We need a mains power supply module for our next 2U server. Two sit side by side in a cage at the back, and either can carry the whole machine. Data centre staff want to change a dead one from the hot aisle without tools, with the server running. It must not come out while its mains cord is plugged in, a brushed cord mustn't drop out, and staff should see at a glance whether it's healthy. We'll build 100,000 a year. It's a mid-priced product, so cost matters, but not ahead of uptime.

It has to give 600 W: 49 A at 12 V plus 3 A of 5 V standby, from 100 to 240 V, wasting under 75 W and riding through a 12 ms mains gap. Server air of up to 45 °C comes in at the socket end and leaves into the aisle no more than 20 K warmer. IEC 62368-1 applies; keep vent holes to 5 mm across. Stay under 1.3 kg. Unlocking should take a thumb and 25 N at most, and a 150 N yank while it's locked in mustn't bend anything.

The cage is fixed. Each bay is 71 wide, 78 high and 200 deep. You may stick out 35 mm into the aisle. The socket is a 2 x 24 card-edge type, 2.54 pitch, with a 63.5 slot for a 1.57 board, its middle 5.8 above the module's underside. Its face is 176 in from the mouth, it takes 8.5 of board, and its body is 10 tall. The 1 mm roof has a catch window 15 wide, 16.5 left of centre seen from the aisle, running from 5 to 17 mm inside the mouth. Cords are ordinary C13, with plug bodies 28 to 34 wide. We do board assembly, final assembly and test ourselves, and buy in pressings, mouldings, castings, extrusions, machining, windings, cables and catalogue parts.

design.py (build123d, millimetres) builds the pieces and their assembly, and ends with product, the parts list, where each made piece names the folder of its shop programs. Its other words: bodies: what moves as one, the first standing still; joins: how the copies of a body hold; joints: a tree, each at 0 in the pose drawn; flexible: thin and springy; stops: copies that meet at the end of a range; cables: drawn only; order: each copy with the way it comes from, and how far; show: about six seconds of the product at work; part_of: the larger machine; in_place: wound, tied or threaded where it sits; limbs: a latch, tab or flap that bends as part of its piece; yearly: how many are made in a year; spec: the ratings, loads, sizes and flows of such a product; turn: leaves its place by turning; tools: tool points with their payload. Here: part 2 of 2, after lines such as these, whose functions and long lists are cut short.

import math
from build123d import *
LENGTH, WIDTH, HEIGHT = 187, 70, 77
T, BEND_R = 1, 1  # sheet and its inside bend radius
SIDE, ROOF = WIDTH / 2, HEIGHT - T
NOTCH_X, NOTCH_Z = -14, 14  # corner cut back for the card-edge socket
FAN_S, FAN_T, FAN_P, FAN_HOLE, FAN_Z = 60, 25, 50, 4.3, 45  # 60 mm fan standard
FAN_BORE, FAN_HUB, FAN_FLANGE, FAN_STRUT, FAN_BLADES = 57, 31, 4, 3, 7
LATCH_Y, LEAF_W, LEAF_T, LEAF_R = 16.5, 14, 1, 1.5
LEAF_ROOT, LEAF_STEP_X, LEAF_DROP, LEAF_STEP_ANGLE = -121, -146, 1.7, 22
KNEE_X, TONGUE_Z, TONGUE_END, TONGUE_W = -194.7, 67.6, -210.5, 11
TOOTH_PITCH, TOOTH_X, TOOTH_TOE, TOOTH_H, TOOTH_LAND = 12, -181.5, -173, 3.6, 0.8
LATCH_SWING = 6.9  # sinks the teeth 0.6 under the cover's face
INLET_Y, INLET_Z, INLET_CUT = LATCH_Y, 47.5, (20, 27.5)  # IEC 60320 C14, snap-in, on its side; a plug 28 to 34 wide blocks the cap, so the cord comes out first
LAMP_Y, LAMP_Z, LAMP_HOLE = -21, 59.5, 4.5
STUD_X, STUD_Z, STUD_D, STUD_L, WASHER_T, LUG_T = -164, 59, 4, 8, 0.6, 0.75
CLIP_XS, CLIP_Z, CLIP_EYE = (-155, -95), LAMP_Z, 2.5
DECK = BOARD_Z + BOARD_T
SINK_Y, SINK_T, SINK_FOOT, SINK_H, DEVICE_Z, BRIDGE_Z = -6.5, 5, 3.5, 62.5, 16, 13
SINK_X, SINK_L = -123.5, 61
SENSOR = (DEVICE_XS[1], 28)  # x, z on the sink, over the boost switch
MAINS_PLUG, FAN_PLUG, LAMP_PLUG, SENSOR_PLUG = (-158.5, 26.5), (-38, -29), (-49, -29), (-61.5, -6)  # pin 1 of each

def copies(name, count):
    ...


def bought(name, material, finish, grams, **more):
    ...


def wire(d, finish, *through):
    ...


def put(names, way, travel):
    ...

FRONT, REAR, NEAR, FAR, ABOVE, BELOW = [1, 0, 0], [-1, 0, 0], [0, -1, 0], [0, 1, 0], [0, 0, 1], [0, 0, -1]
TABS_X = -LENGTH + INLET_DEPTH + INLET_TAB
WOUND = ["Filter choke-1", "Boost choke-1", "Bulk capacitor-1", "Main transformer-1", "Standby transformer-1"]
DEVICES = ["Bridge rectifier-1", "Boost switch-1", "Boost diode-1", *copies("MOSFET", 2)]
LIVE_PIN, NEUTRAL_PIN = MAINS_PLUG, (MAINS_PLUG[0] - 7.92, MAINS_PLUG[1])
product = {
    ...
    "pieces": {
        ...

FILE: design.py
        "Finger guard": bought("wire finger guard for 60 mm fan", "steel", "chrome", 9),
        "Header": bought("pin header 1x13, 2.54 mm pitch, angled, pin 11 left out", "PBT-GF30 V0", "black plastic", 1),
        "Solder pin": bought("knurled solder pin 2 x 11 with collar", "brass, tinned", "tin", 0.3),
        "Bridge rectifier": bought("bridge rectifier GBU8K, 800 V 8 A, loss 11 W", "epoxy", "black plastic", 4),

        "Boost switch": bought("MOSFET 600 V 99 mOhm, TO-220 full pack, loss 8 W", "epoxy", "black plastic", 2),  # all losses at 100 V mains
        "MOSFET": bought("MOSFET 600 V 99 mOhm, TO-220 full pack, loss 1.2 W", "epoxy", "black plastic", 2),
        "Sink sensor": bought("NTC thermistor 10k in an M3 ring lug, reinforced insulation 4 kV, two sleeved leads with plug", "copper, tinned", "tin", 1.5),
        "Boost diode": bought("SiC diode 600 V 6 A, TO-220 full pack, loss 3 W", "epoxy", "black plastic", 2),
        "Filter choke": bought("common-mode ring choke 2 x 4 mH 10 A, in a closed PBT V0 case, loss 2 W", "ferrite and copper", "black plastic", 26),
        "Boost choke": bought("powder ring choke 600 uH 8 A, loss 5 W", "iron powder and copper", "copper", 60),
        "Bulk capacitor": bought("electrolytic capacitor 470 uF 450 V, 30 x 45, snap-in, 105 C", "aluminium", "black plastic", 48),
        "Main transformer": bought("resonant transformer PQ32, 18:1:1, 138 uH of which 23 leakage, 130 kHz, 600 W, reinforced insulation, loss 7 W", "ferrite and copper", "#c9a227 plastic", 95),
        "Standby transformer": bought("flyback transformer EEL19, 12 V 24 W with 18 V bias winding, reinforced insulation, loss 1 W", "ferrite and copper", "#c9a227 plastic", 15),
    },
    "bodies": {"case": ["Base-1"], "rotor": ["Fan rotor-1"]},
    "joints": [{"name": "fan", "type": "hinge", "on": "case", "moves": "rotor", "at": [0, 0, FAN_Z], "axis": FRONT}],
    "limbs": [{"name": "latch", "of": "Latch-1", "box": [[TONGUE_END - 1, -LEAF_W, TONGUE_Z - 1], [LEAF_STEP_X, LEAF_W, HEIGHT + TOOTH_H + 1]],
               "at": [LEAF_STEP_X, 0, ROOF - LEAF_T / 2], "axis": NEAR, "range": [0, LATCH_SWING], "with": ["Thumb cap-1"]}],  # it bends in a curve from the rear rivet, under 22 N
    "stops": [{"joint": "latch", "at": 0, "between": ["latch", "Cover-1"]}, {"joint": "latch", "at": LATCH_SWING, "between": ["latch", "Base-1"]}],
    "joins": [
        *[[c, "Base-1", "press"] for c in (*copies("Standoff", 4), "Earth stud-1")],  # clinched
        *[[c, "Base-1", "stake"] for c in copies("Wall rivet", 2)],
        *[[c, to, "stake"] for c in copies("Leaf rivet", 2) for to in ("Latch-1", "Cover-1")],
        ["Thumb cap-1", "Latch-1", "snap"], ["Mains inlet-1", "Base-1", "snap"], ["Status lamp-1", "Base-1", "snap"],
        ["Label-1", "Cover-1", "glue"], ["Screen-1", "Cover-1", "glue"], ["Baffle-1", "Fan frame-1", "glue"], *[[c, "Base-1", "glue"] for c in ("Liner-1", *copies("Thermal pad", 2), *copies("Cable clip", 2))],  # all self-adhesive
        ["Cord strap-1", "Handle-1", "tie"], *[[c, "Main board-1", "press"] for c in copies("Board spacer", 2)],
        *[[c, "Heat sink-1", "press"] for c in copies("Solder pin", 2)],
        *[[c, "Main board-1", "solder"] for c in (*WOUND, *DEVICES, *copies("Solder pin", 2), "Header-1")],
        *[[c, "Main board-1", "glue"] for c in ("Boost choke-1", "Bulk capacitor-1")],  # silicone: too heavy for two leads
        ["Header-1", "Control board-1", "solder"],
    ],
    "cables": [  # three wires are soldered to the loose inlet and sleeved; they pass its cut-out, two to a plug on the board and one to the earth lug
        wire(2.4, "brown plastic", ([TABS_X, INLET_Y - 2, INLET_Z - 7], FRONT), ([TABS_X + 6, INLET_Y + 3, 36], FAR), ([*LIVE_PIN, DECK + 17], BELOW), ([*LIVE_PIN, DECK + 10], BELOW)),  # live
        wire(2.4, "blue plastic", ([TABS_X, INLET_Y - 2, INLET_Z + 7], FRONT), ([TABS_X + 6, INLET_Y - 6, 44], BELOW), ([TABS_X, INLET_Y + 2, 32], FAR), ([*NEUTRAL_PIN, DECK + 17], BELOW), ([*NEUTRAL_PIN, DECK + 10], BELOW)),  # neutral
        wire(2.6, "green and yellow plastic", ([TABS_X, INLET_Y + 2, INLET_Z], FRONT), ([TABS_X + 6, INLET_Y + 7, 42], BELOW), ([STUD_X + 3, 28, 35], FAR), ([STUD_X, SIDE - T - WASHER_T - 1.65, STUD_Z - 17], ABOVE)),  # earth
        wire(2.4, "black plastic", ([-T - FAN_T, 0, FAN_Z - FAN_BORE / 2 + 2.5], REAR), ([-31, -10, 15], NEAR), ([-34, -25, 18], NEAR), ([*FAN_PLUG, DECK + 6], BELOW)),  # the fan's four wires, 65 long, plugged in while the lid stands open
        wire(2.2, "white plastic", *[([x, SINK_Y + SINK_T / 2 + 2.2, DECK + SENSOR[1]], FRONT) for x in (SINK_X + SENSOR[0] + 17, SINK_X + SINK_L / 2 + 6)], ([*SENSOR_PLUG, DECK + 6], BELOW)),  # the sink sensor's two wires, sleeved
        wire(2, "grey plastic", ([-LENGTH + 7, LAMP_Y, LAMP_Z], FRONT), *[([x, T - SIDE + CLIP_EYE, CLIP_Z], FRONT) for x in CLIP_XS], ([*LAMP_PLUG, DECK + 6], BELOW)),  # the lamp's three wires, sleeved
    ],
    "order": [
        {"put": ["Base-1"]},
        put(["Wall rivet-1"], NEAR, 6), put(["Wall rivet-2"], FAR, 6),
        put(copies("Standoff", 4), BELOW, 10), put(["Earth stud-1"], FAR, 12),
        put(["Handle-1"], REAR, 20), put(copies("Handle screw", 2), FRONT, 20),
        {"put": ["Liner-1"], "path": [[0, 0, NOTCH_Z], [LENGTH, 0, 0]]},
        put(copies("Thermal pad", 2), ABOVE, HEIGHT),
        {"put": copies("Cable clip", 2), "path": [[0, 3, 0], [0, 0, 25]]},
        # the devices go on thermal grease
        {"group": "switches", "steps": [{"put": ["Heat sink-1"]}, put(copies("Solder pin", 2), BELOW, 10), put(DEVICES[:3], NEAR, 30), put([*DEVICES[3:], "Sink sensor-1"], FAR, 40),
                                        put(copies("Device screw", 3), NEAR, 30), put(copies("Device screw", 6)[3:], FAR, 40)]},
        {"group": "control", "steps": [{"put": ["Control board-1"]}, put(["Header-1"], NEAR, 10)]},
        {"group": "converter", "steps": [{"put": ["Main board-1"]}, put(copies("Board spacer", 2), BELOW, 10), put(WOUND, ABOVE, 50), put(["@control"], ABOVE, 60), put(["@switches"], ABOVE, 70)]},
        {"put": ["@converter"], "path": [[0, 0, 4], [2, 0, 0], [0, 0, 6], [LENGTH, 0, 0]]},
        put(copies("Case screw", 8)[6:], BELOW, 8), put(copies("Board screw", 4), ABOVE, 75),
        put(["Mains inlet-1", "Status lamp-1"], REAR, 30),
        *[{"put": [c], "path": [[0, -STUD_L, 0], [0, 0, 40]]} for c in ("Toothed washer-1", "Earth lug-1", "Toothed washer-2", "Earth nut-1")],
        {"group": "lid", "steps": [{"put": ["Cover-1"]}, put(["Latch-1"], BELOW, 20), put(copies("Leaf rivet", 2), ABOVE, 6), put(["Screen-1"], BELOW, 20), put(["Thumb cap-1"], REAR, 20),
                                   put(["Fan frame-1", "Fan rotor-1"], BELOW, 70), put(["Baffle-1"], REAR, 10), put(["Finger guard-1"], FRONT, 10), put(copies("Fan screw", 4), FRONT, 20)]},
        {**put(["@lid"], FRONT, 40), "turn": {"at": [0, 0, NOTCH_Z], "axis": FAR, "angle": 60}},  # it shuts like a bonnet, about the fan wall's lower edge
        put(copies("Case screw", 6)[:3], NEAR, 8), put(copies("Case screw", 6)[3:], FAR, 8),
        put(["Label-1"], ABOVE, 10), {"put": ["Cord strap-1"], "in_place": "wound"},
    ],
    "show": [{"light": True, "seconds": 0.5}, {"move": {"fan": 2160}, "seconds": 3, "steady": True}, {"light": False, "seconds": 0.5},
             {"move": {"latch": LATCH_SWING}, "seconds": 1}, {"move": {"latch": 0}, "seconds": 1}],
    "spec": {
        "volts": 230, "watts": 600, "grams": 1070, "ambient": 45,  # it takes 100 to 240 V
        "mates": [["Mains inlet-1", "C14"], ["Fan frame-1", "fan 60"], ["Cover-1", "fan 60 seat"]],
        "swap": {"pull": REAR, "grip": "Handle-1", "release": "latch", "tools": False},
        "air": {"in": FRONT, "watts": 60, "rise": 15},
        "amps": {"Main board-1": 49},
        "live": {"Heat sink-1": 400},  # it lies on the mains side's return
        "loads": [{"on": "Handle-1", "newtons": 150, "way": REAR}],  # two fingers pulling against the shut latch
    },
}
